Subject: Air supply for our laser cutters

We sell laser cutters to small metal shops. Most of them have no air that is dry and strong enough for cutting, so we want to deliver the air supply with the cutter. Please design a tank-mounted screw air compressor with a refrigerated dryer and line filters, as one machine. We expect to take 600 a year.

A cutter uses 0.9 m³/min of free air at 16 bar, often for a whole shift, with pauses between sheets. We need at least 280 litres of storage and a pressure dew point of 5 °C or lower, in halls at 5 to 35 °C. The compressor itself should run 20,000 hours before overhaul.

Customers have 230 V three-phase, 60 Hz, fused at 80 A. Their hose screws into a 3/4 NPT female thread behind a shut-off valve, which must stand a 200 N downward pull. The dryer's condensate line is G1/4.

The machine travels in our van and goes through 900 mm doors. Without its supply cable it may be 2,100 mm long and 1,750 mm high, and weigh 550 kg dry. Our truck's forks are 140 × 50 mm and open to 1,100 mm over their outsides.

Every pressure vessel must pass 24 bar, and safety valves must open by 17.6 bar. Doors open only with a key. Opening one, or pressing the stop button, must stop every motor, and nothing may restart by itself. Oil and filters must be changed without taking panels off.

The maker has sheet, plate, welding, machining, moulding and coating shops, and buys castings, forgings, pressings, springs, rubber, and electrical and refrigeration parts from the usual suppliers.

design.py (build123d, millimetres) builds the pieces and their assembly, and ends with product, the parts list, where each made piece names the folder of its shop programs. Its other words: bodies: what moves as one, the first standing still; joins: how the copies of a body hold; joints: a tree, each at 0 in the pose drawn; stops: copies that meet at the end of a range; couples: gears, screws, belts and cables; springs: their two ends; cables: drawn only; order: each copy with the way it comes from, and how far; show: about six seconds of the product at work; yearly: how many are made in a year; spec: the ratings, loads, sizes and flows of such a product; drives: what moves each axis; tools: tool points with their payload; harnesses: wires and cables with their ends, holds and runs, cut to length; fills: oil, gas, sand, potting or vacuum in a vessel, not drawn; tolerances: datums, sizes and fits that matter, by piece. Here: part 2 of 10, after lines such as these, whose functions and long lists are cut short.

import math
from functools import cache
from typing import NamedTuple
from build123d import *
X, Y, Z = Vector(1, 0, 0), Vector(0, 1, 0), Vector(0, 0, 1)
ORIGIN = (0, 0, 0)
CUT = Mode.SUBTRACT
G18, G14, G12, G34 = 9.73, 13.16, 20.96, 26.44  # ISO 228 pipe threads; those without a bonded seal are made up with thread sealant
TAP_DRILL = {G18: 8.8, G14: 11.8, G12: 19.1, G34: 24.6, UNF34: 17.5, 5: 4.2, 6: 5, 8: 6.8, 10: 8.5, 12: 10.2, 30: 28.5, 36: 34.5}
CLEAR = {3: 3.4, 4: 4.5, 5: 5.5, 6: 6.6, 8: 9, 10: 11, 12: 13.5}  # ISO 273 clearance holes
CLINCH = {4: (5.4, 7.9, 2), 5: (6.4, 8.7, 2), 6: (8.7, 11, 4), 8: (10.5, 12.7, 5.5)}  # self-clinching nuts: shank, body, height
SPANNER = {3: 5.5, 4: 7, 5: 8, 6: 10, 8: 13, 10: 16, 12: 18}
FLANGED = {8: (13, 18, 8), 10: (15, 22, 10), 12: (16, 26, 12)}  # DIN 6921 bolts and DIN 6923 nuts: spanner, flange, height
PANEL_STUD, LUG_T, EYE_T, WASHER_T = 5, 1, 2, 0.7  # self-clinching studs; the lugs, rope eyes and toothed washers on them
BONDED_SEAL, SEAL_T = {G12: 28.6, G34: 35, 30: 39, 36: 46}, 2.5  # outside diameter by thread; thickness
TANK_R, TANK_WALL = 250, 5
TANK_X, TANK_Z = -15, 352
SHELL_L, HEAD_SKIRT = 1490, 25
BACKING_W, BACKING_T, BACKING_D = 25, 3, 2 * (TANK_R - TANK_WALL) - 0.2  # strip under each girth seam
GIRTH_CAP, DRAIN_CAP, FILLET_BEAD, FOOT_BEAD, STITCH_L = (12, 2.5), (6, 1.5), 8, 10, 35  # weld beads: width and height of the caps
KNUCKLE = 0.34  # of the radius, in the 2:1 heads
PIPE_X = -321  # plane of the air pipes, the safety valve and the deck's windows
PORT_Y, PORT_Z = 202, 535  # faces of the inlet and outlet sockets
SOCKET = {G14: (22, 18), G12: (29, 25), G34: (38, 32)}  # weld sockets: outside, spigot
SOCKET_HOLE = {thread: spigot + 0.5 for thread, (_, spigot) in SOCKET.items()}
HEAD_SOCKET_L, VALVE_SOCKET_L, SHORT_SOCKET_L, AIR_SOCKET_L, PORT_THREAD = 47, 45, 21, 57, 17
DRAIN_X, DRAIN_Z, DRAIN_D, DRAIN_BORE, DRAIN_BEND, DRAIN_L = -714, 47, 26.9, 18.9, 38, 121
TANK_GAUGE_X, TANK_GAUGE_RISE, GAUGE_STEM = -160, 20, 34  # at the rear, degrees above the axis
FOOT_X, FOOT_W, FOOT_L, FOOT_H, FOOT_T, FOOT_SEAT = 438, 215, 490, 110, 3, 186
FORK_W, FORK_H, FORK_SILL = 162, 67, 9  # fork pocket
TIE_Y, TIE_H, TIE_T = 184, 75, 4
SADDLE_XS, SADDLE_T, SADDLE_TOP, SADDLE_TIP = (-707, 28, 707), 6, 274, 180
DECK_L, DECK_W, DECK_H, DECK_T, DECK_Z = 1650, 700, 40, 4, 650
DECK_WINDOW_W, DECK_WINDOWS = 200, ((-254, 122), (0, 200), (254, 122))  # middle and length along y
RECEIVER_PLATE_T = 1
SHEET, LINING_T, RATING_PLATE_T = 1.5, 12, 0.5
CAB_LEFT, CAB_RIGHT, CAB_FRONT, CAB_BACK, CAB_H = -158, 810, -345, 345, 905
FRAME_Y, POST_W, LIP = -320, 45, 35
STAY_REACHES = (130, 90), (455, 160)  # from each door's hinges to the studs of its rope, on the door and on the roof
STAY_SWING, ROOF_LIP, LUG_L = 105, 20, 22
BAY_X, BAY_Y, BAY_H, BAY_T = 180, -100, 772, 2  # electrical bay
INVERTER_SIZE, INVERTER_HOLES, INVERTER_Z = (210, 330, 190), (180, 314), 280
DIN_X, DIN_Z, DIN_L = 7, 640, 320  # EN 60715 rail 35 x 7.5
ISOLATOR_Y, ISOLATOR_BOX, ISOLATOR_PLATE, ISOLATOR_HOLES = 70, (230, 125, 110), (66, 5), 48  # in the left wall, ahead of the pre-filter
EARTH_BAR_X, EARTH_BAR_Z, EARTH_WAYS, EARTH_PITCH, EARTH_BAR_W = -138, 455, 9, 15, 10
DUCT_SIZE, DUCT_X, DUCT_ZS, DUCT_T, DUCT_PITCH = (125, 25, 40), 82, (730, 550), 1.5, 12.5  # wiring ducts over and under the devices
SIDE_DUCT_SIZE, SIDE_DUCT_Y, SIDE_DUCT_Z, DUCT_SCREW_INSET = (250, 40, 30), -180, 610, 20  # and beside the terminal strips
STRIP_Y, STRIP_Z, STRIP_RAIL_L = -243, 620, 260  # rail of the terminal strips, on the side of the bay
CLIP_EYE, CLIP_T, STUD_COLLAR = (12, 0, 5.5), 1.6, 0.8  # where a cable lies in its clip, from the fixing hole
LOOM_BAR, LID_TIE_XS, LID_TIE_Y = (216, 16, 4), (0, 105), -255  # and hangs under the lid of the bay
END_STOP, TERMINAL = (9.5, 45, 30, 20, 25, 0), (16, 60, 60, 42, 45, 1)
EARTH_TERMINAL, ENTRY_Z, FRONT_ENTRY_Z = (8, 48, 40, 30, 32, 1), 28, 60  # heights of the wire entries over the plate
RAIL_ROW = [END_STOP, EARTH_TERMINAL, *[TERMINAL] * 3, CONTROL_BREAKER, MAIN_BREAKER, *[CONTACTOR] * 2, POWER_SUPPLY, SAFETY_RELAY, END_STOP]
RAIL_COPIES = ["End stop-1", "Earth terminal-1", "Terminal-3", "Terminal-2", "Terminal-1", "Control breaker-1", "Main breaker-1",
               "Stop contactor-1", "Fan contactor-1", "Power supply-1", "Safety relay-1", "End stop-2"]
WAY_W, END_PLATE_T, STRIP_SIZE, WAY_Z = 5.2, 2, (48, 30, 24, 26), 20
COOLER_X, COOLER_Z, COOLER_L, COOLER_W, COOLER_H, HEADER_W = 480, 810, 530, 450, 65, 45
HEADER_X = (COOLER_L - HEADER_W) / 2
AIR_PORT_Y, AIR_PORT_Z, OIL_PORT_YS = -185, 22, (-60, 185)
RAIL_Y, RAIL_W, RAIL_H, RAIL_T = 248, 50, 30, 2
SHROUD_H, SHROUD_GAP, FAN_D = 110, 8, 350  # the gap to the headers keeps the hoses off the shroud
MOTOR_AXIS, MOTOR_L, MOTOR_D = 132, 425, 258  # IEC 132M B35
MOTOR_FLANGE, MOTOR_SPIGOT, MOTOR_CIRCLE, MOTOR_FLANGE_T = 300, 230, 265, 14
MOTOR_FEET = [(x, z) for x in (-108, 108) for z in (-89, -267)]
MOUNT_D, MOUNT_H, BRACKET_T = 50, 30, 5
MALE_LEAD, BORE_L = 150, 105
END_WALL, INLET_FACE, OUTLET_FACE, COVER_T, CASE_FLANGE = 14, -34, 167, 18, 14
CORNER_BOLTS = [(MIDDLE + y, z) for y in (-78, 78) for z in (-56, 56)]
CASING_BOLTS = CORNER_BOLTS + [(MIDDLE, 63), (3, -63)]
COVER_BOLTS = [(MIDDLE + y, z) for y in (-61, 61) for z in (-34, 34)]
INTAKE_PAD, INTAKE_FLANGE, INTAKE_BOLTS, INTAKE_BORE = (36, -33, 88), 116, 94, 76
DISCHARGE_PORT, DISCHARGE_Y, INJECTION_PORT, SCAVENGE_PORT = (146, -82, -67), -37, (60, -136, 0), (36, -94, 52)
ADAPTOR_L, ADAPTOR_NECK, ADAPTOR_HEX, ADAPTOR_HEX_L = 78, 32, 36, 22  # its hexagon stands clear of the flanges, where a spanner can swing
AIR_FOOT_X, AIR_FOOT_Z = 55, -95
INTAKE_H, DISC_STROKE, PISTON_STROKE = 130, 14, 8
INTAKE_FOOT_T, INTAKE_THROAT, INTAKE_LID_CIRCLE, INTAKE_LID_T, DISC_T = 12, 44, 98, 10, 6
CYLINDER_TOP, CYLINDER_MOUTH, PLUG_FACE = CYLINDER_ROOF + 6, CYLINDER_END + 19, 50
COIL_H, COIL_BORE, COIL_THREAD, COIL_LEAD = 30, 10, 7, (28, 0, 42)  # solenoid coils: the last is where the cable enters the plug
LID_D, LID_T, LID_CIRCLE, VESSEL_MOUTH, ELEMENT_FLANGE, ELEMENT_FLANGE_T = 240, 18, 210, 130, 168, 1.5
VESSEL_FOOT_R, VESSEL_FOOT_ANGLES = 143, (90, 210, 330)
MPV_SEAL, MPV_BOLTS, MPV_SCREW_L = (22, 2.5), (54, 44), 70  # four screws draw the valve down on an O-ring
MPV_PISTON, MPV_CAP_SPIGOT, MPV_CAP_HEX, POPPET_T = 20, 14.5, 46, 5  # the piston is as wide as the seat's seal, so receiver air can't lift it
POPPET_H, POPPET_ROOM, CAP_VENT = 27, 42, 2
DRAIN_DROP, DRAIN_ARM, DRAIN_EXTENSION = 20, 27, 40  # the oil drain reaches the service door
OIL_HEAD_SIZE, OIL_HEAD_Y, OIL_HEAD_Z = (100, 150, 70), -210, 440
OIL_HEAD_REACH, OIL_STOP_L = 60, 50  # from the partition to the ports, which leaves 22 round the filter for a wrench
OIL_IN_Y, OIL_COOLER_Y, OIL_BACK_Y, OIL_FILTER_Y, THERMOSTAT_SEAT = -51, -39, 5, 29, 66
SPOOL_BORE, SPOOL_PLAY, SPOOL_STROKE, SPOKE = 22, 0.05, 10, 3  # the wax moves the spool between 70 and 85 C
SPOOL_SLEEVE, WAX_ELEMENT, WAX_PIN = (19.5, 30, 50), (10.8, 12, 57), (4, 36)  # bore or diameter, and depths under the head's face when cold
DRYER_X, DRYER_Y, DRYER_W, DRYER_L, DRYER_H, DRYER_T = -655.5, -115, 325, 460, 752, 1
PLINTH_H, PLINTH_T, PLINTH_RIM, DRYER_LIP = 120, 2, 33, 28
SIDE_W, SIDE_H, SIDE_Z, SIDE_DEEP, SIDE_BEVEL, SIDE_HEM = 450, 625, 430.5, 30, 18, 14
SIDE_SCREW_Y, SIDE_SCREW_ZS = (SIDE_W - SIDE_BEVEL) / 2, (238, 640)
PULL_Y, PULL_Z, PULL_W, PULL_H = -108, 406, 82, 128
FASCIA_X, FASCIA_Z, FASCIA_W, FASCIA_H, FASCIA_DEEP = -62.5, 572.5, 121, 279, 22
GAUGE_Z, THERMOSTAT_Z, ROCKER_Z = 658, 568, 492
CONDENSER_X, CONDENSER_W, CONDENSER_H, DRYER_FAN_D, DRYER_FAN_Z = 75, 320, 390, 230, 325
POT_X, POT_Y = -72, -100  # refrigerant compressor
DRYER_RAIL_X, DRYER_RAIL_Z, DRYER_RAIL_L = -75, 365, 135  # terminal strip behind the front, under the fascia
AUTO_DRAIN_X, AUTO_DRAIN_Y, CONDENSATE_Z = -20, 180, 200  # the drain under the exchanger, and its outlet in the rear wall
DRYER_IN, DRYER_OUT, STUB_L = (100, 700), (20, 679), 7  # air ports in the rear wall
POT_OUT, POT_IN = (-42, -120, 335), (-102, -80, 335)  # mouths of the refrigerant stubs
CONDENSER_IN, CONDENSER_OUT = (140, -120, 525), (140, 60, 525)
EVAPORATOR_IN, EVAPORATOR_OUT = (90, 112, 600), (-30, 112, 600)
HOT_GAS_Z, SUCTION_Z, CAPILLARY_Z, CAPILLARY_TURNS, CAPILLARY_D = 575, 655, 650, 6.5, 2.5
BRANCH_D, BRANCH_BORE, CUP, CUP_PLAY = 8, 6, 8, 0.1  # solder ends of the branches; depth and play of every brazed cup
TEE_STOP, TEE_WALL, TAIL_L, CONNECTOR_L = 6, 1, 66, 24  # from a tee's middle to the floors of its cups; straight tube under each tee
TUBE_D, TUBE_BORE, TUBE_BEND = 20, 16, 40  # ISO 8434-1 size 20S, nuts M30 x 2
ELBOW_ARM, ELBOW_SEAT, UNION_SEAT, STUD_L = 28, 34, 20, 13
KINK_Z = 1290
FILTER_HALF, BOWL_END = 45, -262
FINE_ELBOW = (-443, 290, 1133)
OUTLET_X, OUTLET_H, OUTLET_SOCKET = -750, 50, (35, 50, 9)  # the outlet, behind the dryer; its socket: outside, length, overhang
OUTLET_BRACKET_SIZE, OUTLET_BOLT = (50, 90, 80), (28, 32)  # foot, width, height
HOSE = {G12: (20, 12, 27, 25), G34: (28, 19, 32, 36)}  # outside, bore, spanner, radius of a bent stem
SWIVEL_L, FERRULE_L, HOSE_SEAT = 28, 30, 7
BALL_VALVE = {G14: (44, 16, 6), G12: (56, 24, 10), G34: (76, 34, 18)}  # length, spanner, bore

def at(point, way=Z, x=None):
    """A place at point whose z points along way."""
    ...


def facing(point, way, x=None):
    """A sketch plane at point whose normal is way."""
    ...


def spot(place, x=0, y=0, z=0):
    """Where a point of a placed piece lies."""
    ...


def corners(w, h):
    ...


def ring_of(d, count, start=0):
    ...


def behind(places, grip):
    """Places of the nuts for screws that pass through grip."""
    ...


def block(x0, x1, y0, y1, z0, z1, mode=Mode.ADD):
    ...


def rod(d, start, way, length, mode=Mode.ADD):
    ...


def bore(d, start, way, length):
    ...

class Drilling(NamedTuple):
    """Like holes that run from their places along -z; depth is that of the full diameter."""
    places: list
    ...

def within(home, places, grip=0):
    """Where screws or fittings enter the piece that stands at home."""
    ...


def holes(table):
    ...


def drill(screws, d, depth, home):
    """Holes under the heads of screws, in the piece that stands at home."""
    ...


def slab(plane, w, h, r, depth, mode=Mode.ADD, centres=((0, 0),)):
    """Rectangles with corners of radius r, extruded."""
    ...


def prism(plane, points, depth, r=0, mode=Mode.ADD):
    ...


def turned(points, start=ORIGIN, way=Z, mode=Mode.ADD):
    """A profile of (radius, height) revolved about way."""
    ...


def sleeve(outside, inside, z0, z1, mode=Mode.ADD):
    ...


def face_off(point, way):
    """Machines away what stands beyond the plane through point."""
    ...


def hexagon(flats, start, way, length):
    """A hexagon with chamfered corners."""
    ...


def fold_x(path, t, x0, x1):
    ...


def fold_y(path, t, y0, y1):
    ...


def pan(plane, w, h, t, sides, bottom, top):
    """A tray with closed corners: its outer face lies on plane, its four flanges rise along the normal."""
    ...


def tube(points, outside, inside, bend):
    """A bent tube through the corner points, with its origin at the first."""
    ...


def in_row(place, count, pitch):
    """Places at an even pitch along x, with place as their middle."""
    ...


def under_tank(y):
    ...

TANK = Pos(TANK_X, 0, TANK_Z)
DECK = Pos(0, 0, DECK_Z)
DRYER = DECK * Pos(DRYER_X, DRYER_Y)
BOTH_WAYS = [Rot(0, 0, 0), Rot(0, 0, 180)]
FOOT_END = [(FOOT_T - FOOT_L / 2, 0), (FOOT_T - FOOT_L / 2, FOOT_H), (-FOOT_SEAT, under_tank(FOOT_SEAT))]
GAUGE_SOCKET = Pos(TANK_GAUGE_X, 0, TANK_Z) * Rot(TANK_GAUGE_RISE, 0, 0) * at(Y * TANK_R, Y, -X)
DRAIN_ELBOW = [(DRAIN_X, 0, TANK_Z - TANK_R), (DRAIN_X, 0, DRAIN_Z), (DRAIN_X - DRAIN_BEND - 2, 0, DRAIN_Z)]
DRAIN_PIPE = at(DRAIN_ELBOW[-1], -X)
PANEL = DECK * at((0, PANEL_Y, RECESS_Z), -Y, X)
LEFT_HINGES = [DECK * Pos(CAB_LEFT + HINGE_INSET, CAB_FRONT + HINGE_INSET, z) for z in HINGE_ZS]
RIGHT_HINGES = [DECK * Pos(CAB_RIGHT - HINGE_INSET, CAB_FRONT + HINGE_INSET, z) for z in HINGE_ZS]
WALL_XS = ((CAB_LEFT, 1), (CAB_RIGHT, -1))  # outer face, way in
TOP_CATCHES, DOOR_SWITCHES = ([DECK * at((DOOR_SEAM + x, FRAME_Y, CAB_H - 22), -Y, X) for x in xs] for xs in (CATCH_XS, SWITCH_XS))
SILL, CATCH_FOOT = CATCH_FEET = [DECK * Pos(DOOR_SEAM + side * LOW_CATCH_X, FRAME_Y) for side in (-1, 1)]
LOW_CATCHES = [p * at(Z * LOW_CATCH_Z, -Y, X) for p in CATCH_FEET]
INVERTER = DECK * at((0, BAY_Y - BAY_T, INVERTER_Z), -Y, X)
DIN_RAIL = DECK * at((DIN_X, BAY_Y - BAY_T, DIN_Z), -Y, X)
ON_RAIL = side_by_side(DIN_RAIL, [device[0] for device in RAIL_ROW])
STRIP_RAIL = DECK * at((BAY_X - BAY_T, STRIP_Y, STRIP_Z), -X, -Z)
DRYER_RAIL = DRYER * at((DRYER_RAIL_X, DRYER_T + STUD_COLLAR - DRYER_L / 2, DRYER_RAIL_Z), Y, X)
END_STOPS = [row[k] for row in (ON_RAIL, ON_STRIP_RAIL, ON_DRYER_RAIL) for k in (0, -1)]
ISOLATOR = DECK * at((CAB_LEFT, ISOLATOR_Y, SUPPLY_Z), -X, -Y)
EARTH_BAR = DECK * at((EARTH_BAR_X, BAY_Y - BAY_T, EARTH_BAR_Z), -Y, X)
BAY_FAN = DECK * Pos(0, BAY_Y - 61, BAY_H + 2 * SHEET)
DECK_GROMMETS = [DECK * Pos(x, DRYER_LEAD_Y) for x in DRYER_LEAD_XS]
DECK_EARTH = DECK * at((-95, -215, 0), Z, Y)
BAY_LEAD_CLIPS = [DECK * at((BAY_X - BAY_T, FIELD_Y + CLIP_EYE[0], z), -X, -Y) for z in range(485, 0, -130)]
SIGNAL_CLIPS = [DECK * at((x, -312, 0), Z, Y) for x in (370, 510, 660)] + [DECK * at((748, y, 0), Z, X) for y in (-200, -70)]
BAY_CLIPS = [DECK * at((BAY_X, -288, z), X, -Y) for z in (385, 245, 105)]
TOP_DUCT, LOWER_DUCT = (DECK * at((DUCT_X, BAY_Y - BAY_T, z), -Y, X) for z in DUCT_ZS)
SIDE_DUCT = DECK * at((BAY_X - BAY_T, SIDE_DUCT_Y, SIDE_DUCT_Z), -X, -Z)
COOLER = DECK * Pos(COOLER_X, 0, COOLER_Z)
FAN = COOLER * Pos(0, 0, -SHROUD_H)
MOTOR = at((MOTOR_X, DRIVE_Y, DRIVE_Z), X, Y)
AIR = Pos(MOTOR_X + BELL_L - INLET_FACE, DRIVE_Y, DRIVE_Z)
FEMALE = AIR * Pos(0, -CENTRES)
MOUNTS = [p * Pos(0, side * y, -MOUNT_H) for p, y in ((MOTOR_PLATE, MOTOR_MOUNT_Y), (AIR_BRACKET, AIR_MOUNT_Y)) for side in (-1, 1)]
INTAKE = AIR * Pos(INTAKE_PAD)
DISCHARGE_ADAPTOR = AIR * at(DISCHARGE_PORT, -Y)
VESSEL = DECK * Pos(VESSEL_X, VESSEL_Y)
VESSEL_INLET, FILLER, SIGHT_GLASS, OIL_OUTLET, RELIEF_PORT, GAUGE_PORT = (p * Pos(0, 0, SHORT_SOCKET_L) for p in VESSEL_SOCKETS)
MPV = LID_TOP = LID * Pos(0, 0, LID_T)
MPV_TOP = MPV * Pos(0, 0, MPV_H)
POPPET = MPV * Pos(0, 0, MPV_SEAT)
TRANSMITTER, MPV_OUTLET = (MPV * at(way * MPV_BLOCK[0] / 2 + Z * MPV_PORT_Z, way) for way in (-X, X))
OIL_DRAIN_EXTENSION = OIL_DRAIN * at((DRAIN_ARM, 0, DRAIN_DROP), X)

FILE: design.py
OIL_HEAD = DECK * Pos(BAY_X + OIL_HEAD_REACH, OIL_HEAD_Y, OIL_HEAD_Z)
OIL_FILTER = OIL_HEAD * at((0, OIL_FILTER_Y, -OIL_HEAD_SIZE[2] / 2), -Z)
OIL_THERMOSTAT = OIL_HEAD * at((0, -OIL_HEAD_SIZE[1] / 2, 0), -Y)
OIL_STOP = OIL_HEAD * at((0, OIL_HEAD_SIZE[1] / 2, 0), Y)

# Springs: lower seat, fitted length, outside diameter, wire
PISTON_SPRING, DISC_SPRING = (INTAKE * Pos(0, 0, 43), 27, 22, 1.6), (INTAKE * Pos(0, 0, CYLINDER_TOP), 48, 13.5, 0.8)
MPV_SPRING, CHECK_SPRING = (POPPET * Pos(0, 0, 50), 48, 18, 2.5), (POPPET * Pos(0, 0, POPPET_H), POPPET_T + POPPET_ROOM - POPPET_H, 7, 0.6)
SPOOL_SPRING = (OIL_THERMOSTAT * Pos(0, 0, -THERMOSTAT_SEAT), THERMOSTAT_SEAT - SPOOL_SLEEVE[1] - SPOKE, 19, 1.6)

SIDES = [DRYER * turn * at((DRYER_W / 2 + SIDE_DEEP, 0, SIDE_Z), -X, -Y) for turn in BOTH_WAYS]
PULLS = [p * Pos(-PULL_Y, PULL_Z - SIDE_Z) for p in SIDES]
FASCIA, GAUGE, THERMOSTAT, ROCKER = (DRYER * at((FASCIA_X, FASCIA_DEEP - DRYER_L / 2, z), -Y, X) for z in (FASCIA_Z, GAUGE_Z, THERMOSTAT_Z, ROCKER_Z))
DRYER_FAN = DRYER * at((CONDENSER_X, 0, DRYER_FAN_Z), X, Y)
AUTO_DRAIN = DRYER * at((AUTO_DRAIN_X, AUTO_DRAIN_Y, 430), -Z)
DRAIN_COIL = DRYER * at((AUTO_DRAIN_X - 14, AUTO_DRAIN_Y, 396), -X, -Z)
CONDENSATE_OUTLET = DRYER * at((AUTO_DRAIN_X, DRYER_L / 2, CONDENSATE_Z), Y)
# Over each stub of the refrigerant compressor stand straight tails and tees in turn; a tee's branch points along its x.
BYPASS_SPAN = Vector(POT_IN) - Vector(POT_OUT)
BYPASS_WAY = BYPASS_SPAN.normalized()
HOT_GAS_TEES, SUCTION_TEES = ([DRYER * at(Vector(mouth) + Z * (k * (TAIL_L + 2 * TEE_STOP) - CUP - TEE_STOP), Z, way) for k, way in enumerate(ways, 1)]
                              for mouth, ways in ((POT_OUT, (BYPASS_WAY, X)), (POT_IN, (-BYPASS_WAY, -X, -Y))))
UNDER_TEE, IN_BRANCH = Pos(0, 0, -TEE_STOP - TAIL_L), at(X * TEE_STOP, X, Z)
BYPASS_VALVE, CUT_OUT, _, SERVICE_VALVE, GAUGE_CONNECTOR = (p * IN_BRANCH for p in HOT_GAS_TEES + SUCTION_TEES)
HOT_GAS_LINE, SUCTION_LINE = ([spot(DRYER.inverse() * tees[-1], z=TEE_STOP), (*start[:2], z), (*end[:2], z), Vector(end) - Z * CUP]
                              for tees, start, end, z in ((HOT_GAS_TEES, POT_OUT, CONDENSER_IN, HOT_GAS_Z), (SUCTION_TEES, POT_IN, EVAPORATOR_OUT, SUCTION_Z)))

# Earth studs of the screwed panels: the panel, its thickness and the seat of the lug
PANEL_EARTHS = {
    "left front": ("Left wall-1", SHEET, DECK * at((CAB_LEFT + SHEET, -160, 440), X, -Z)),
    "left top": ("Left wall-1", SHEET, DECK * at((CAB_LEFT + SHEET, 300, 700), X, Z)),
    "left rear": ("Left wall-1", SHEET, DECK * at((CAB_LEFT + SHEET, 300, 670), X, -Z)),
    "roof": ("Roof-1", SHEET, DECK * at((-60, 300, CAB_H - SHEET), -Z, -X)),
    "rear": ("Rear panel-1", SHEET, DECK * at((-20, CAB_BACK - SHEET, 760), -Y, -Z)),
    "right": ("Right wall-1", SHEET, DECK * at((CAB_RIGHT - SHEET, -150, 50), -X, -Y)),
    "floor front": ("Dryer floor-1", PLINTH_T, DRYER * at((110, -182, PLINTH_H), Z, -X)),
    "floor rear": ("Dryer floor-1", PLINTH_T, DRYER * at((-130, 120, PLINTH_H), Z, Y)),
    "dryer front": ("Dryer front-1", DRYER_T, DRYER * at((0, 16 - DRYER_L / 2, PLINTH_H + DRYER_T), Z, X)),
    "front top": ("Dryer front-1", DRYER_T, DRYER * at((80, 16 - DRYER_L / 2, DRYER_H - 2 * DRYER_T), -Z, Y)),
    "fascia": ("Dryer fascia-1", DRYER_T, FASCIA * at((15, -FASCIA_H / 2 - 11, FASCIA_DEEP - 2 * DRYER_T), -Z, -X)),
    **{name: ("Dryer rear-1", DRYER_T, DRYER * at((x, DRYER_L / 2 - DRYER_T, z), -Y, -Z))
       for name, x, z in (("dryer rear", -130, 220), ("rear left", -130, 660), ("rear top", -95, 660))},
    "dryer top": ("Dryer top-1", DRYER_T, DRYER * at((-100, 150, DRYER_H - DRYER_T), -Z, -Y)),
    **{f"side {k}": (f"Dryer side-{k}", DRYER_T, p * at((190, (SIDE_H - SIDE_BEVEL) / 2, SIDE_BEVEL / 2), Z - Y, -X) * Pos(0, 0, DRYER_T))
       for k, p in enumerate(SIDES, 1)},
}
PANEL_LUGS = {name: place for name, (_, _, place) in PANEL_EARTHS.items()}
THERMOSTAT_CLAMPS, PROBE_CLAMPS = THERMOSTAT * at((-18, -14.3, -51), -Y, X), THERMOSTAT * at((-15, 0, -60), -Z, X)

# Saddles for cable ties: the sheet, and the place on it, whose x is the way of the cable
SHROUD_FRONT = RAIL_W / 2 + 5 - RAIL_Y
TIE_MOUNTS = [  # pushed into 1.5 sheet
    *[("Bay lid-1", DECK * at((x, LID_TIE_Y, BAY_H + SHEET), -Z, X)) for x in LID_TIE_XS],
    *[("Roof-1", DECK * at((x, FRAME_Y + ROOF_LIP / 2 + 1, CAB_H - LIP), -Z, X)) for x in (185, 75, 310, 380)],
    *[("Fan shroud-1", FAN * at((x, y, 0), -Z, way)) for x, y, way in ((-192, -192, X + Y), (-145, -200, X))],
    *[("Fan shroud-1", FAN * at((x, SHROUD_FRONT, 25), -Y, X)) for x in (-140, -20, 100)],
]
PLATE_MOUNTS = [  # pushed into 2 sheet
    ("Partition-1", DECK * at((-10, BAY_Y - BAY_T, DUCT_ZS[1] + 4), -Y, X)),
    *[("Partition-1", DECK * at((-120, BAY_Y - BAY_T, z), -Y, Z)) for z in (310, 180, 50)],
    *[("Dryer floor-1", DRYER * at((x, y, PLINTH_H), Z, way)) for x, y, way in ((24, -100, Y), (10, 30, Y), (-70, 150, Y - X))],
]
STUD_MOUNTS = [  # screwed on weld studs, which leave no mark outside
    *[("Dryer front-1", DRYER * at((x, DRYER_T - DRYER_L / 2, z), Y, way)) for x, z, way in ((-42, 250, Z), (-88, 260, Z), (-35, 190, X), (15, 405, X))],
    ("Dryer rear-1", DRYER * at((-105, DRYER_L / 2 - DRYER_T, 270), -Y, Z)),
]

# Fittings: an elbow's stud points along its -z and its tube along its x; a union's tube points along its z.
INLET_Y = DRYER_Y + DRYER_L / 2 + STUB_L + ELBOW_ARM
FILTER_SPAN = FILTER_HALF + ELBOW_ARM
FILTERS = [at((PIPE_X, INLET_Y + FILTER_SPAN, DECK_Z + DRYER_IN[1]), Z, -Y), at(Vector(FINE_ELBOW) - X * FILTER_SPAN, Z, -X)]
OUTLET_BRACKET = DECK * Pos(OUTLET_X, FINE_ELBOW[1])
OUTLET_MOUTH = OUTLET_BRACKET * at((-OUTLET_SOCKET[2], 0, OUTLET_H), -X)
ELBOWS = [
    at((PIPE_X, -PORT_Y - ELBOW_ARM, PORT_Z), -Y, Z),  # receiver inlet
    at(spot(FILTERS[0], -FILTER_SPAN), Y, -Z),  # pre-filter inlet
    at(spot(FILTERS[0], FILTER_SPAN), -Y, -X),  # pre-filter outlet
    at((DRYER_X + DRYER_IN[0], INLET_Y, DECK_Z + DRYER_IN[1]), Y, X),  # dryer inlet
    at(FINE_ELBOW, X, Z),  # fine filter inlet
    at(spot(FILTERS[1], FILTER_SPAN), -X, -Z),  # fine filter outlet
]
UNIONS = [
    COOLER * at((-COOLER_L / 2, AIR_PORT_Y, AIR_PORT_Z), -X),  # aftercooler outlet
    at((PIPE_X, PORT_Y, PORT_Z), Y),  # receiver outlet
    DRYER * at((DRYER_OUT[0], DRYER_L / 2 + STUB_L, DRYER_OUT[1]), Y),  # dryer outlet
    at(spot(OUTLET_MOUTH, z=-OUTLET_SOCKET[1]), X),  # outlet socket
]
ELBOW_ENDS, UNION_ENDS = [spot(p, ELBOW_SEAT) for p in ELBOWS], [spot(p, z=UNION_SEAT) for p in UNIONS]

DELIVERY_PIPE = [ELBOW_ENDS[0], Vector(PIPE_X, ELBOW_ENDS[0].Y, KINK_Z), Vector(PIPE_X, AIR_PORT_Y, UNION_ENDS[0].Z), UNION_ENDS[0]]
RISER_PIPE = [UNION_ENDS[1], Vector(PIPE_X, ELBOW_ENDS[1].Y, PORT_Z), ELBOW_ENDS[1]]
WET_PIPE = [ELBOW_ENDS[2], ELBOW_ENDS[3]]
DRY_PIPE = [UNION_ENDS[2], Vector(UNION_ENDS[2].X, FINE_ELBOW[1], UNION_ENDS[2].Z), Vector(*FINE_ELBOW[:2], UNION_ENDS[2].Z), ELBOW_ENDS[4]]
OUTLET_PIPE = [ELBOW_ENDS[5], Vector(ELBOW_ENDS[5].X, FINE_ELBOW[1], UNION_ENDS[3].Z), UNION_ENDS[3]]
TUBE_NUTS = [at(a, b - a) for p in (DELIVERY_PIPE, RISER_PIPE, WET_PIPE, DRY_PIPE, OUTLET_PIPE) for a, b in ((p[0], p[1]), (p[-1], p[-2]))]
PIPE_GROMMET = at((CAB_LEFT, AIR_PORT_Y, UNION_ENDS[0].Z), -X)


def earthed(panel):
    """The numbers and places of a panel's earth studs."""
    return {k: place for k, (copy, _, place) in enumerate(PANEL_EARTHS.values(), 1) if copy == panel}


def stay_ends(hinge, hand, on_door, on_roof):
    """The eyes of a door's rope, each pointing as the rope pulls when the door is open."""
    pin = Vector(spot(hinge).X, spot(hinge).Y, DECK_Z + CAB_H)
    far, near = X * (hand * on_door), Vector(hand * on_roof, FRAME_Y + ROOF_LIP / 2 - pin.Y)
    pull = far.rotate(Axis.Z, -hand * STAY_SWING) - near
    return [at(pin + far - Z * SHEET, -Z, -pull.rotate(Axis.Z, hand * STAY_SWING)), at(pin + near - Z * LIP, -Z, pull)]


STAY_EYES = stay_ends(LEFT_HINGES[0], 1, *STAY_REACHES[0]) + stay_ends(RIGHT_HINGES[0], -1, *STAY_REACHES[1])


def pole(copy, number, side, z=ENTRY_Z):
    """A wire entry of a device on the rail, counted from the left: side 1 is its top."""
    device = RAIL_COPIES.index(copy)
    w, h, *_, poles = RAIL_ROW[device]
    return spot(ON_RAIL[device], w * (number + 0.5) / poles, side * h / 2, z)


def way_entry(strip, number, side):
    """A wire entry of a terminal strip, counted from 1: side 1 faces the cables, side -1 the inner wiring."""
    return strip * at((WAY_W * (number - 0.5), side * STRIP_SIZE[0] / 2, WAY_Z), Y * side, X)


def valve_at(port, way, up, thread):
    """A ball valve whose male end sits in port and whose stem points up."""
    return at(port + way * (BALL_VALVE[thread][0] / 2 - 10), up, way)


DRAIN_VALVE = valve_at(spot(DRAIN_PIPE, z=DRAIN_L), -X, Z, G12)
OUTLET_VALVE = valve_at(spot(OUTLET_MOUTH), -X, Z, G34)
OIL_VALVE = valve_at(spot(OIL_DRAIN_EXTENSION, z=DRAIN_EXTENSION), -Y, Z, G12)
OIL_VALVE_MOUTH = OIL_VALVE * at(X * (BALL_VALVE[G12][0] / 2), X)
COCKS = [valve_at(spot(p, z=BOWL_END), -Z, -Y, G14) for p in FILTERS]

AIR_HOSE_ENDS = [DISCHARGE_ADAPTOR * Pos(0, 0, ADAPTOR_L), VESSEL_INLET, MPV_OUTLET, COOLER * at((HEADER_X, AIR_PORT_Y, 0), -Z)]
OIL_HOSE_ENDS = [
    OIL_OUTLET, OIL_HEAD * at((0, OIL_IN_Y, -OIL_HEAD_SIZE[2] / 2), -Z),
    OIL_HEAD * Pos(0, OIL_COOLER_Y, OIL_HEAD_SIZE[2] / 2), COOLER * at((-HEADER_X, OIL_PORT_YS[0], 0), -Z),
    COOLER * at((-HEADER_X, OIL_PORT_YS[1], 0), -Z), OIL_HEAD * Pos(0, OIL_BACK_Y, OIL_HEAD_SIZE[2] / 2),
    OIL_STOP * Pos(0, 0, OIL_STOP_L), AIR * at(INJECTION_PORT, -Y),
]


def ferrule(thread, angle):
    """Where the ferrule stands on a hose end whose stem is bent toward x."""
    r = HOSE[thread][3]
    return Pos(r, 0, SWIVEL_L) * Rot(0, angle, 0) * Pos(-r, 0)


class Hose(NamedTuple):
    """Its ends are bent by angles and swivelled toward each other, less the sag; its corners lie reaches beyond the ferrules."""
    thread: float
    ports: list
    angles: tuple
    reaches: tuple
    bend: float
    sag: float = 0

    @property
    def ends(self):
        axes = [Plane(port).z_dir for port in self.ports]
        return [at(spot(port), axis, axis.cross(spot(other) - spot(port)).cross(axis)) * Rot(0, 0, self.sag)
                for port, other, axis in zip(self.ports, self.ports[::-1], axes)]

    @property
    def run(self):
        first, last = ([spot(end * ferrule(self.thread, angle), z=z) for z in (HOSE_SEAT, FERRULE_L + reach)]
                       for end, angle, reach in zip(self.ends, self.angles, self.reaches))
        return first + last[::-1]


# EN 857 allows a bend radius of 130 in DN12 and 180 in DN19.
HOSES = DISCHARGE_HOSE, AFTERCOOLER_HOSE, OIL_FEED_HOSE, HOT_OIL_HOSE, COOL_OIL_HOSE, INJECTION_HOSE = (
    Hose(G34, AIR_HOSE_ENDS[:2], (90, 90), (80, 30), 220),
    Hose(G34, AIR_HOSE_ENDS[2:], (0, 0), (78, 78), 180),
    Hose(G12, OIL_HOSE_ENDS[:2], (90, 0), (30, 42), 140),
    Hose(G12, OIL_HOSE_ENDS[2:4], (45, 45), (60, 60), 250),
    Hose(G12, OIL_HOSE_ENDS[4:6], (45, 45), (80, 80), 250),
    Hose(G12, OIL_HOSE_ENDS[6:], (90, 90), (90, 90), 400, sag=20),
)


def hose_ends(thread, angle):
    return [end for line in HOSES for end, bent in zip(line.ends, line.angles) if (line.thread, bent) == (thread, angle)]


# ---- Screws: each place is the seat of the head
WALL_BOLTS = [DECK * Pos(x + way * 20, y, SHEET) for x, way in WALL_XS for y in (-270, -40, 290)]
BAY_BOLTS = [DECK * Pos(x, y, BAY_T) for x, y in ((-60, BAY_Y - 20), (100, BAY_Y - 20), (BAY_X - 20, -270))]
BAY_SCREWS = [DECK * at((CAB_LEFT, BAY_Y + 17, z), -X) for z in (380, 720)]
RAIL_SCREWS = [DECK * at((x, y + dy, COOLER_Z - 20), -X * way) for x, way in WALL_XS for y in (-RAIL_Y, RAIL_Y) for dy in (-11, 11)]
ROOF_SCREWS = [DECK * Pos(x + way * 20, y, CAB_H) for x, way in WALL_XS for y in (-280, 10, 300)]
REAR_SCREWS = [DECK * at((x + way * 25, CAB_BACK, z), Y) for x, way in WALL_XS for z in (60, 450, 840)]
PANEL_SCREWS = [PANEL * Pos(x, y) for x, y in [*corners(184, 250), (0, 125)]]
CATCH_SCREWS = [p * Pos(x, 0, 3) for p in TOP_CATCHES + DOOR_SWITCHES + LOW_CATCHES for x in (-26, 26)]
SILL_SCREWS, FOOT_SCREWS = ([p * Pos(x, 12, SHEET) for x in xs] for p, xs in ((SILL, (-150, 16)), (CATCH_FOOT, (-16, 16))))
BRACKET_SCREWS = SILL_SCREWS + FOOT_SCREWS
INVERTER_SCREWS = [INVERTER * Pos(x, y, 3) for x, y in corners(*INVERTER_HOLES)]
DIN_SCREWS = [DIN_RAIL * Pos(side * (DIN_L / 2 - 10), 0, 1) for side in (-1, 1)]
DUCT_SCREWS = [p for duct, size in ((TOP_DUCT, DUCT_SIZE), (LOWER_DUCT, DUCT_SIZE), (SIDE_DUCT, SIDE_DUCT_SIZE))
               for p in in_row(duct * Pos(0, 0, DUCT_T), 2, size[0] - 2 * DUCT_SCREW_INSET)]
STRIP_SCREWS = in_row(STRIP_RAIL * Pos(0, 0, 1), 2, STRIP_RAIL_L - 20)
DRYER_RAIL_NUTS = in_row(DRYER_RAIL * Pos(0, 0, 1), 2, DRYER_RAIL_L - 20)
CLIP_NUTS = behind(SIGNAL_CLIPS, DECK_T) + behind(BAY_CLIPS + BAY_LEAD_CLIPS, BAY_T)
EARTH_BAR_SCREWS = [EARTH_BAR * Pos(0, side * EARTH_PITCH * (EARTH_WAYS + 1) / 2, 3) for side in (-1, 1)]
ISOLATOR_SCREWS = [ISOLATOR * Pos(x, y, ISOLATOR_PLATE[1]) for x, y in corners(ISOLATOR_HOLES, ISOLATOR_HOLES)]
BAY_FAN_SCREWS = [BAY_FAN * at((x, y, -SHEET), -Z) for x, y in corners(105, 105)]
COOLER_BOLTS = [COOLER * Pos(x, y, 3) for x, y in corners(360, 2 * RAIL_Y)]
FAN_SCREWS = [FAN * at((x, y, -3), -Z) for x, y in ring_of(FAN_D + 60, 4, 45)]
MOUNT_BOLTS = [p * Pos(0, 0, MOUNT_H + BRACKET_T) for p in MOUNTS]
MOTOR_FOOT_BOLTS = [MOTOR * at((x, -MOTOR_AXIS - BRACKET_T, z), -Y) for x, z in MOTOR_FEET]
MOTOR_FLANGE_BOLTS = [MOTOR * at((x, y, -MOTOR_FLANGE_T), -Z) for x, y in ring_of(MOTOR_CIRCLE, 4, 45)]
AIR_FOOT_BOLTS = [p * at((AIR_FOOT_X, 0, AIR_FOOT_Z - BRACKET_T), -Z) for p in (AIR, FEMALE)]
BELL_SCREWS = [AIR * at((INLET_FACE + CASE_FLANGE, y, z), X) for y, z in CORNER_BOLTS]
CASING_SCREWS = [AIR * at((BORE_L + CASE_FLANGE, y, z), X) for y, z in CASING_BOLTS]
COVER_SCREWS = [AIR * at((OUTLET_FACE + COVER_T, y, z), X) for y, z in COVER_BOLTS]
INTAKE_SCREWS = [INTAKE * Pos(x, y, INTAKE_FOOT_T) for x, y in corners(INTAKE_BOLTS, INTAKE_BOLTS)]
INTAKE_LID_SCREWS = [INTAKE * Pos(x, y, INTAKE_H + INTAKE_LID_T) for x, y in ring_of(INTAKE_LID_CIRCLE, 4)]
VESSEL_BOLTS = [VESSEL * Rot(0, 0, a) * Pos(VESSEL_FOOT_R, 0, BRACKET_T) for a in VESSEL_FOOT_ANGLES]
LID_BOLTS = [LID_TOP * Pos(x, y) for x, y in ring_of(LID_CIRCLE, 8, 22.5)]
MPV_SCREWS = [MPV_TOP * Pos(x, y) for x, y in corners(*MPV_BOLTS)]
OIL_HEAD_BOLTS = [OIL_HEAD * at((-OIL_HEAD_REACH - BAY_T, y, 18), -X) for y in (-55, 55)]
PLINTH_BOLTS = [DRYER * Pos(x, y, PLINTH_T) for x, y in corners(210, 376)]
OUTLET_BOLTS = [OUTLET_BRACKET * Pos(OUTLET_BOLT[0], side * OUTLET_BOLT[1], BRACKET_T) for side in (-1, 1)]
DECK_NUTS = [at((p.position.X, p.position.Y, DECK_Z - DECK_T), -Z) for p in WALL_BOLTS + BAY_BOLTS + VESSEL_BOLTS + PLINTH_BOLTS + OUTLET_BOLTS]
END_SCREWS = [DRYER * turn * Pos(x, 16 - DRYER_L / 2, PLINTH_H + DRYER_T) for turn in BOTH_WAYS for x in (-120, 120)]
TOP_SCREWS = [DRYER * turn * Pos(x, 16 - DRYER_L / 2, DRYER_H) for turn in BOTH_WAYS for x in (-120, 120)]
SIDE_SCREWS = [DRYER * at((side * (DRYER_W / 2 + DRYER_T), y, z), X * side) for y in (-SIDE_SCREW_Y, SIDE_SCREW_Y) for side in (1, -1) for z in SIDE_SCREW_ZS]
FASCIA_STUDS = [FASCIA * at((x, y, FASCIA_DEEP - DRYER_T), -Z) for x, y in corners(80, FASCIA_H + 22)]
GAUGE_SCREWS = [GAUGE * Pos(x, y, 2) for x, y in ring_of(73, 3, 90)]
POT_BOLTS = [DRYER * Pos(POT_X + x, POT_Y + y, PLINTH_H + 12) for x, y in corners(136, 136)]
CONDENSER_SCREWS = [DRYER * Pos(CONDENSER_X - 14, y, PLINTH_H + 2) for y in (-145, 145)]
DRYER_FAN_SCREWS = [DRYER_FAN * at((x, y, -3), -Z) for x, y in ring_of(DRYER_FAN_D + 60, 4, 45)]
EXCHANGER_SCREWS = [DRYER * at((40 + x, DRYER_L / 2, 590 + z), Y) for x, z in corners(160, 100)]
BACK_PLATE_NUTS = behind(INVERTER_SCREWS + EARTH_BAR_SCREWS, 3 + BAY_T) + behind(DIN_SCREWS + STRIP_SCREWS, 1 + BAY_T) + behind(DUCT_SCREWS, DUCT_T + BAY_T)
FLOOR_NUTS = [at((p.position.X, p.position.Y, DECK_Z + PLINTH_H - PLINTH_T), -Z) for p in END_SCREWS + POT_BOLTS + CONDENSER_SCREWS]
END_STOP_SCREWS = [p * Pos(END_STOP[0] / 2, 0, 21) for p in END_STOPS]  # their tips bear on the rail


# ======== Standard parts ========

def shank(d, length):
    turned([(0, -length), (0.4 * d, -length), (d / 2, 0.1 * d - length), (d / 2, 0), (0, 0)])


def key_socket(flats, top, depth):
    prism(Plane.XY.offset(top - depth), ring_of(flats / math.cos(math.pi / 6), 6), depth, mode=CUT)


@cache
def make_hex_bolt(d, length):
    """ISO 4017."""
    with BuildPart() as part:
        hexagon(SPANNER[d], ORIGIN, Z, 0.625 * d)
        shank(d, length)
    return part.part


def flanged_hexagon(d):
    flats, flange, high = FLANGED[d]
    hexagon(flats, ORIGIN, Z, high)
    turned([(0, 0), (flange / 2, 0), (flange / 2, 0.15 * d), (d / 2, 0.4 * d), (0, 0.4 * d)])


@cache
def make_flange_bolt(d, length):
    with BuildPart() as part:
        flanged_hexagon(d)
        shank(d, length)
    return part.part


@cache
def make_flange_nut(d):
    with BuildPart() as part:
        flanged_hexagon(d)
        bore(d, ORIGIN, Z, FLANGED[d][2])
    return part.part


@cache
def make_cap_screw(d, length):
    """ISO 4762."""
    r = SPANNER[d] / 2
    with BuildPart() as part:
        turned([(0, 0), (r, 0), (r, 0.9 * d), (0.9 * r, d), (0, d)])
        shank(d, length)
        key_socket({6: 5, 8: 6, 10: 8}[d], d, 0.55 * d)
    return part.part


@cache
def make_button_screw(d, length):
    """ISO 7380."""
    r, high = {3: 5.7, 4: 7.6, 5: 9.5, 6: 10.5}[d] / 2, 0.55 * d
    with BuildPart() as part:
        with BuildSketch(Plane.XZ):
            with BuildLine():
                Polyline((0.5 * r, high), (0, high), (0, 0), (r, 0), (r, 0.15 * high))
                RadiusArc((r, 0.15 * high), (0.5 * r, high), -r)
            make_face()
        revolve(axis=Axis.Z)
        shank(d, length)
        key_socket({3: 2, 4: 2.5, 5: 3, 6: 4}[d], high, 0.6 * high)
    return part.part


@cache
def make_tapping_screw(d, length):
    with BuildPart() as part:
        turned([(0, 0), (d, 0), (d, 0.3 * d), (0.6 * d, 0.7 * d), (0, 0.7 * d)])
        shank(d, length)
    return part.part


@cache
def make_set_screw(d, length):
    """ISO 4026."""
    with BuildPart() as part:
        shank(d, length)
        key_socket(d / 2, 0, 0.625 * d)
    return part.part


@cache
def make_nut(d):
    """ISO 4032."""
    with BuildPart() as part:
        hexagon(SPANNER[d], ORIGIN, Z, {4: 3.2, 5: 4.7, 6: 5.2}[d])
        bore(d, ORIGIN, Z, d)
    return part.part


@cache
def make_insert_nut():
    """ISO 10511 M4."""
    with BuildPart() as part:
        add(make_nut(4))
        turned([(2, 3), (3.3, 3), (3.3, 4.4), (2.8, 5), (2, 5)])
    return part.part


@cache
def make_panel_stud():
    """M5 x 10. Its head is pressed flush into the sheet, and is drawn as wide as the shank"""
    with BuildPart() as part:
        rod(PANEL_STUD, ORIGIN, Z, 10)
        chamfer(part.edges().sort_by(Axis.Z)[-1], 0.6)
    return part.part


@cache
def make_clinch_nut(d):
    neck, body, high = CLINCH[d]
    with BuildPart() as part:
        turned([(d / 2, -0.9), (neck / 2, -0.9), (neck / 2, 0), (body / 2, 0), (body / 2, high), (d / 2, high)])
    return part.part


@cache
def make_weld_stud(d):
    """ISO 13918 PT, 10 long."""
    with BuildPart() as part:
        rod(d + 1.5, ORIGIN, Z, STUD_COLLAR)
        rod(d, ORIGIN, Z, 10)
    return part.part


@cache
def make_dowel():
    """ISO 2338 8 x 20."""
    with BuildPart() as part:
        rod(8, ORIGIN, Z, 20)
        chamfer(part.edges().filter_by(GeomType.CIRCLE), 0.8)
    return part.part


def make_o_ring(inside, cord):
    with BuildPart() as part:
        Torus((inside + cord) / 2, cord / 2)
    return part.part


@cache
def make_bonded_seal(thread):
    with BuildPart() as part:
        sleeve(BONDED_SEAL[thread], thread + 0.6, 0, SEAL_T)
    return part.part


@cache
def make_eye_bolt():
    """DIN 580 M12."""
    with BuildPart() as part:
        shank(12, 20.5)
        turned([(0, 0), (15, 0), (15, 4.5), (3.5, 10), (0, 10)])
        with Locations(Pos(0, 0, 26) * Rot(90, 0, 0)):
            Torus(21, 6)
    return part.part


def make_spring(length, outside, wire):
    with BuildPart() as part:
        sleeve(outside, outside - 2 * wire, 0, length)
    return part.part


@cache
def make_grommet(hole, inside, panel):
    with BuildPart() as part:
        sleeve(hole + 4, inside, -panel - 2, 2)
        sleeve(hole + 8, hole, -panel, 0, CUT)
    return part.part


@cache
def make_cable_bush():
    with BuildPart() as part:
        turned([(4.5, -DECK_T - 1), (7.5, -DECK_T - 1), (8.1, -DECK_T), (8.1, 0), (11, 0), (11, 2), (4.5, 2)])
    return part.part


@cache
def make_plug():
    """Hexagon plug G3/4."""
    with BuildPart() as part:
        hexagon(32, ORIGIN, Z, 12)
        shank(G34, STUD_L)
    return part.part


def make_oil_drain_plug():
    with BuildPart() as part:
        hexagon(24, ORIGIN, Z, 7)
        shank(G12, 9)
    return part.part


@cache
def make_solenoid_coil():
    """22 wide, with its DIN 43650 B plug."""
    with BuildPart() as part:
        slab(Plane.XY, 29, 22, 3, COIL_H, centres=[(3, 0)])
        slab(Plane.XY.offset(1), 21, 20, 2, COIL_H - 2, centres=[COIL_LEAD[:2]])
        hexagon(15, COIL_LEAD, -Z, 6)
        rod(13, COIL_LEAD, -Z, 14)
        bore(COIL_BORE + 0.2, ORIGIN, Z, COIL_H)
    return part.part


def armature_tube(coil, home):
    """The tube of a solenoid valve, with a thread for the coil's nut."""
    foot = Plane(home.inverse() * coil)
    rod(COIL_BORE, foot.origin, foot.z_dir, COIL_H + COIL_THREAD)


@cache
def make_coil_nut():
    """ISO 4035."""
    with BuildPart() as part:
        hexagon(SPANNER[COIL_BORE], ORIGIN, Z, COIL_BORE / 2)
        bore(COIL_BORE, ORIGIN, Z, COIL_BORE)
    return part.part


# ======== Receiver and deck ========

PORT_WAYS = [Vector(0, side * math.sqrt(TANK_R ** 2 - (PORT_Z - TANK_Z) ** 2), PORT_Z - TANK_Z) / TANK_R for side in (-1, 1)]  # inlet in front; outlet behind
RECEIVER_HOLES = [Drilling([at(X * (x - TANK_X) + way * TANK_R, way) for way in ways], d, 3 * TANK_WALL)
                  for d, x, ways in ((20, PIPE_X, PORT_WAYS), (SOCKET_HOLE[G12], PIPE_X, [Z]), (18, DRAIN_X, [-Z]))]
RECEIVER_HOLES.append(Drilling(within(TANK, [GAUGE_SOCKET]), SOCKET_HOLE[G14], 3 * TANK_WALL))


def make_receiver_shell():
    with BuildPart() as part:
        rod(2 * TANK_R, (-SHELL_L / 2, 0, 0), X, SHELL_L)
        bore(2 * (TANK_R - TANK_WALL), (-SHELL_L / 2, 0, 0), X, SHELL_L)
        holes(RECEIVER_HOLES)
    return part.part


def head_skin(r, skirt, inset):
    """The knuckle and the crown of a 2:1 head, inset from its outside: each as centre, radius, first and last angle."""
    knuckle = KNUCKLE * r
    crown = ((r - knuckle) ** 2 + r ** 2 / 4 - knuckle ** 2) / (r - 2 * knuckle)
    meet = math.degrees(math.atan2(crown - r / 2, r - knuckle))
    return [(Vector(r - knuckle, skirt), knuckle - inset, 0, meet), (Vector(0, skirt + r / 2 - crown), crown - inset, meet, 90)]


def dished_head(r, wall, skirt, hole=0):
    """It stands on its rim."""
    with BuildPart() as part:
        with BuildSketch(Plane.XZ):
            with BuildLine():
                Polyline((r - wall, skirt), (r - wall, 0), (r, 0), (r, skirt))
                for centre, radius, first, last in head_skin(r, skirt, 0) + head_skin(r, skirt, wall):
                    CenterArc(centre, radius, first, last - first)
                Line((0, skirt + r / 2), (0, skirt + r / 2 - wall))
            make_face()
        revolve(axis=Axis.Z)
        if hole:
            bore(hole, ORIGIN, Z, r)
    return part.part


def make_receiver_head():
    return dished_head(TANK_R, TANK_WALL, HEAD_SKIRT)


def make_ported_head():
    return dished_head(TANK_R, TANK_WALL, HEAD_SKIRT, SOCKET_HOLE[G34])


@cache
def make_backing_ring():
    """It centres the head on the shell, and carries the root of the butt weld.."""
    with BuildPart() as part:
        sleeve(BACKING_D, BACKING_D - 2 * BACKING_T, -BACKING_W / 2, BACKING_W / 2)
    return part.part


@cache
def make_weld_cap(r, wide, high):
    """The filler metal that stands proud of a finished butt weld."""
    with BuildPart() as part:
        with BuildSketch(Plane.XZ):
            with BuildLine():
                crown = ThreePointArc((r, -wide / 2), (r + high, 0), (r, wide / 2))
                Line(crown @ 0, crown @ 1)
            make_face()
        revolve(axis=Axis.Z)
    return part.part

@cache
def make_stitch_bead():
    """The filler metal of a stitch weld between a tie bar and the shell."""
    with BuildPart() as part:
        rod(FILLET_BEAD, (-STITCH_L / 2, TIE_T - 1, 1), X, STITCH_L)
        fillet(part.edges().filter_by(GeomType.CIRCLE), 3)
        block(-STITCH_L, STITCH_L, -TIE_T, TIE_T, -TIE_H, 0, CUT)
        bore(2 * TANK_R, (-STITCH_L, -TIE_Y, TANK_Z - under_tank(TIE_Y)), X, 2 * STITCH_L)
    return part.part


def socket_profile(thread, length):
    outside, spigot = (d / 2 for d in SOCKET[thread])
    return [(spigot - 0.5, -TANK_WALL), (spigot, 0.5 - TANK_WALL), (spigot, 0), (outside, 0), (outside, length - 0.5), (outside - 0.5, length)]


def weld_socket(thread, length):
    r = TAP_DRILL[thread] / 2
    with BuildPart() as part:
        turned([(r, -TANK_WALL), *socket_profile(thread, length), (r, length)])
        bore(thread, (0, 0, length), -Z, PORT_THREAD)
    return part.part


def make_head_socket():
    return weld_socket(G34, HEAD_SOCKET_L)


def make_valve_socket():
    return weld_socket(G12, VALVE_SOCKET_L)


def make_gauge_socket():
    return weld_socket(G14, SHORT_SOCKET_L)


def make_receiver_gauge_case():
    with BuildPart() as part:
        turned([(0, -24), (29, -24), (31, -22), (31, 6), (29.5, 6), (29.5, 2), (0, 2)])
        slab(Plane.XY.offset(-GAUGE_STEM), 14, 14, 1, GAUGE_STEM)
        rod(G14, Z * -GAUGE_STEM, -Z, 12)
        bore(3, Z * -GAUGE_STEM, -Z, 12)
    return part.part


@cache
def make_air_socket():
    """G3/4, set level on the shell's shoulder; its foot is cut to the shell."""
    inside, outside = TAP_DRILL[G34] / 2, SOCKET[G34][0] / 2
    with BuildPart() as part:
        turned([(inside, 0), (outside - 0.5, 0), (outside, 0.5), (outside, AIR_SOCKET_L), (inside, AIR_SOCKET_L)], way=-Y)
        bore(G34, ORIGIN, -Y, PORT_THREAD)
        bore(2 * TANK_R, (-30, -PORT_Y, TANK_Z - PORT_Z), X, 60)
    return part.part


@cache
def make_socket_bead():
    """The filler metal of the fillet weld round an air socket."""
    d, axis, leg = SOCKET[G34][0], Vector(0, -PORT_Y, TANK_Z - PORT_Z), FILLET_BEAD / 2
    with BuildPart() as part:
        rod(d + 2 * leg, ORIGIN, -Y, 2 * AIR_SOCKET_L)
        rod(2 * (TANK_R + leg), axis - X * d, X, 2 * d, Mode.INTERSECT)
        fillet(part.faces().sort_by(Axis.Y)[-1].edges(), leg / 2)
        bore(2 * TANK_R, axis - X * d, X, 2 * d)
        bore(d, ORIGIN, -Y, 2 * AIR_SOCKET_L)
    return part.part


def make_drain_elbow():
    return tube(DRAIN_ELBOW, DRAIN_D, DRAIN_BORE, DRAIN_BEND)


def make_drain_pipe():
    with BuildPart() as part:
        sleeve(DRAIN_D, DRAIN_BORE, 0, DRAIN_L)
        bore(G12, (0, 0, DRAIN_L), -Z, PORT_THREAD)
    return part.part


@cache
def make_foot_cheek():
    with BuildPart() as part:
        with BuildSketch(Plane.YZ) as cheek:
            Polygon(*[(-y, z) for y, z in FOOT_END], *FOOT_END[::-1], align=None)
            fillet(cheek.vertices().group_by(Axis.Y)[1], FOOT_T)
            with Locations((0, TANK_Z)):
                Circle(TANK_R, mode=CUT)
        extrude(amount=FOOT_T / 2, both=True)
    return part.part


@cache
def make_foot_sole():
    with BuildPart() as part:
        slab(Plane.XY, FOOT_W - 2 * FOOT_T, FOOT_L - 2 * FOOT_T, 0, FOOT_T)
    return part.part


@cache
def make_foot_cap():
    with BuildPart() as part:
        fold_x(FOOT_END, FOOT_T, -FOOT_W / 2, FOOT_W / 2)
        block(-FORK_W / 2, FORK_W / 2, -FOOT_L / 2, FOOT_T - FOOT_L / 2, FORK_SILL, FORK_SILL + FORK_H, CUT)
    return part.part


@cache
def make_foot_bead():
    """The filler metal of the fillet weld between a foot's cap and the shell."""
    knee, tip = (Vector(0, *p) for p in FOOT_END[1:])
    out = X.cross(tip - knee).normalized()
    with BuildPart() as part:
        rod(FOOT_BEAD, tip + out * FOOT_T - X * (FOOT_W / 2), X, FOOT_W)
        fillet(part.edges().filter_by(GeomType.CIRCLE), 3)
        face_off(tip + out * FOOT_T, -out)
        bore(2 * TANK_R, (-FOOT_W, 0, TANK_Z), X, 2 * FOOT_W)
    return part.part


@cache
def make_tie_bar():
    with BuildPart() as part:
        block(FOOT_W / 2 - FOOT_X, FOOT_X - FOOT_W / 2, 0, TIE_T, -TIE_H, 0)
    return part.part


@cache
def make_saddle():
    top, tip = DECK_Z - DECK_T - TANK_Z, TANK_Z - under_tank(SADDLE_TIP)
    with BuildPart() as part:
        with BuildSketch(Plane.YZ):
            Polygon((-SADDLE_TIP, tip), (SADDLE_TIP, tip), (SADDLE_TOP, top), (-SADDLE_TOP, top), align=None)
            Circle(TANK_R, mode=CUT)
        extrude(amount=SADDLE_T / 2, both=True)
    return part.part


def make_deck():
    with BuildPart() as part:
        pan(facing(ORIGIN, -Z, Y), DECK_W, DECK_L, DECK_T, DECK_H, DECK_H, DECK_H)
        for y, length in DECK_WINDOWS:
            slab(facing((PIPE_X, y, 0), -Z, X), DECK_WINDOW_W, length, 3, DECK_T, CUT)
        drill(DECK_NUTS, CLINCH[8][0], DECK_T, DECK)
        drill(SIGNAL_CLIPS + BRACKET_SCREWS, CLINCH[4][0], SHEET + DECK_T, DECK)
        drill(MOUNTS, CLEAR[10], DECK_T, DECK)
        drill(DECK_GROMMETS, 16, DECK_T, DECK)
        drill([DECK_EARTH], CLINCH[6][0], DECK_T, DECK)
    return part.part


def make_receiver_plate():
    with BuildPart() as part:
        slab(Plane.XY, 130, 180, 5, RECEIVER_PLATE_T)
    return part.part


# ======== Pipes, fittings, valves and line filters ========

def make_delivery_pipe():
    return tube(DELIVERY_PIPE, TUBE_D, TUBE_BORE, TUBE_BEND)


def make_riser_pipe():
    return tube(RISER_PIPE, TUBE_D, TUBE_BORE, TUBE_BEND)


def make_wet_air_pipe():
    return tube(WET_PIPE, TUBE_D, TUBE_BORE, TUBE_BEND)


def make_dry_air_pipe():
    return tube(DRY_PIPE, TUBE_D, TUBE_BORE, TUBE_BEND)


def make_outlet_pipe():
    return tube(OUTLET_PIPE, TUBE_D, TUBE_BORE, TUBE_BEND)


def make_outlet_bracket():
    """It leads the pull and twist of the user's hose into the deck.."""
    foot, w, high = OUTLET_BRACKET_SIZE
    with BuildPart() as part:
        fold_y([(0, high), (0, 0), (foot, 0)], BRACKET_T, -w / 2, w / 2)
        bore(OUTLET_SOCKET[0] + 0.2, Z * OUTLET_H, X, BRACKET_T)
        drill(OUTLET_BOLTS, CLEAR[8], BRACKET_T, OUTLET_BRACKET)
    return part.part


def make_outlet_socket():
    with BuildPart() as part:
        sleeve(OUTLET_SOCKET[0], G34, -OUTLET_SOCKET[1], 0)
    return part.part


@cache
def make_elbow_fitting():
    """Adjustable stud elbow 20S, G3/4."""
    with BuildPart() as part:
        prism(Plane.XZ.offset(-12), [(-12, 12), (-12, -20), (12, -20), (12, -12), (26, -12), (26, 12)], 24)
        chamfer(part.edges().filter_by(Axis.Y).sort_by_distance((-12, 0, 12))[0], 6)
        fillet([e for f in part.faces().filter_by(Axis.Y) for e in f.edges()], 3)
        hexagon(32, (0, 0, -ELBOW_ARM), Z, 11)
        rod(G34, (0, 0, -ELBOW_ARM), -Z, STUD_L)
        rod(30, (ELBOW_SEAT - 11, 0, 0), X, 19)
        bore(TUBE_BORE, (0, 0, 6), -Z, 50)
        bore(TUBE_BORE - 1, ORIGIN, X, 50)
        bore(TUBE_D + 0.1, (ELBOW_SEAT, 0, 0), X, 8)
    return part.part
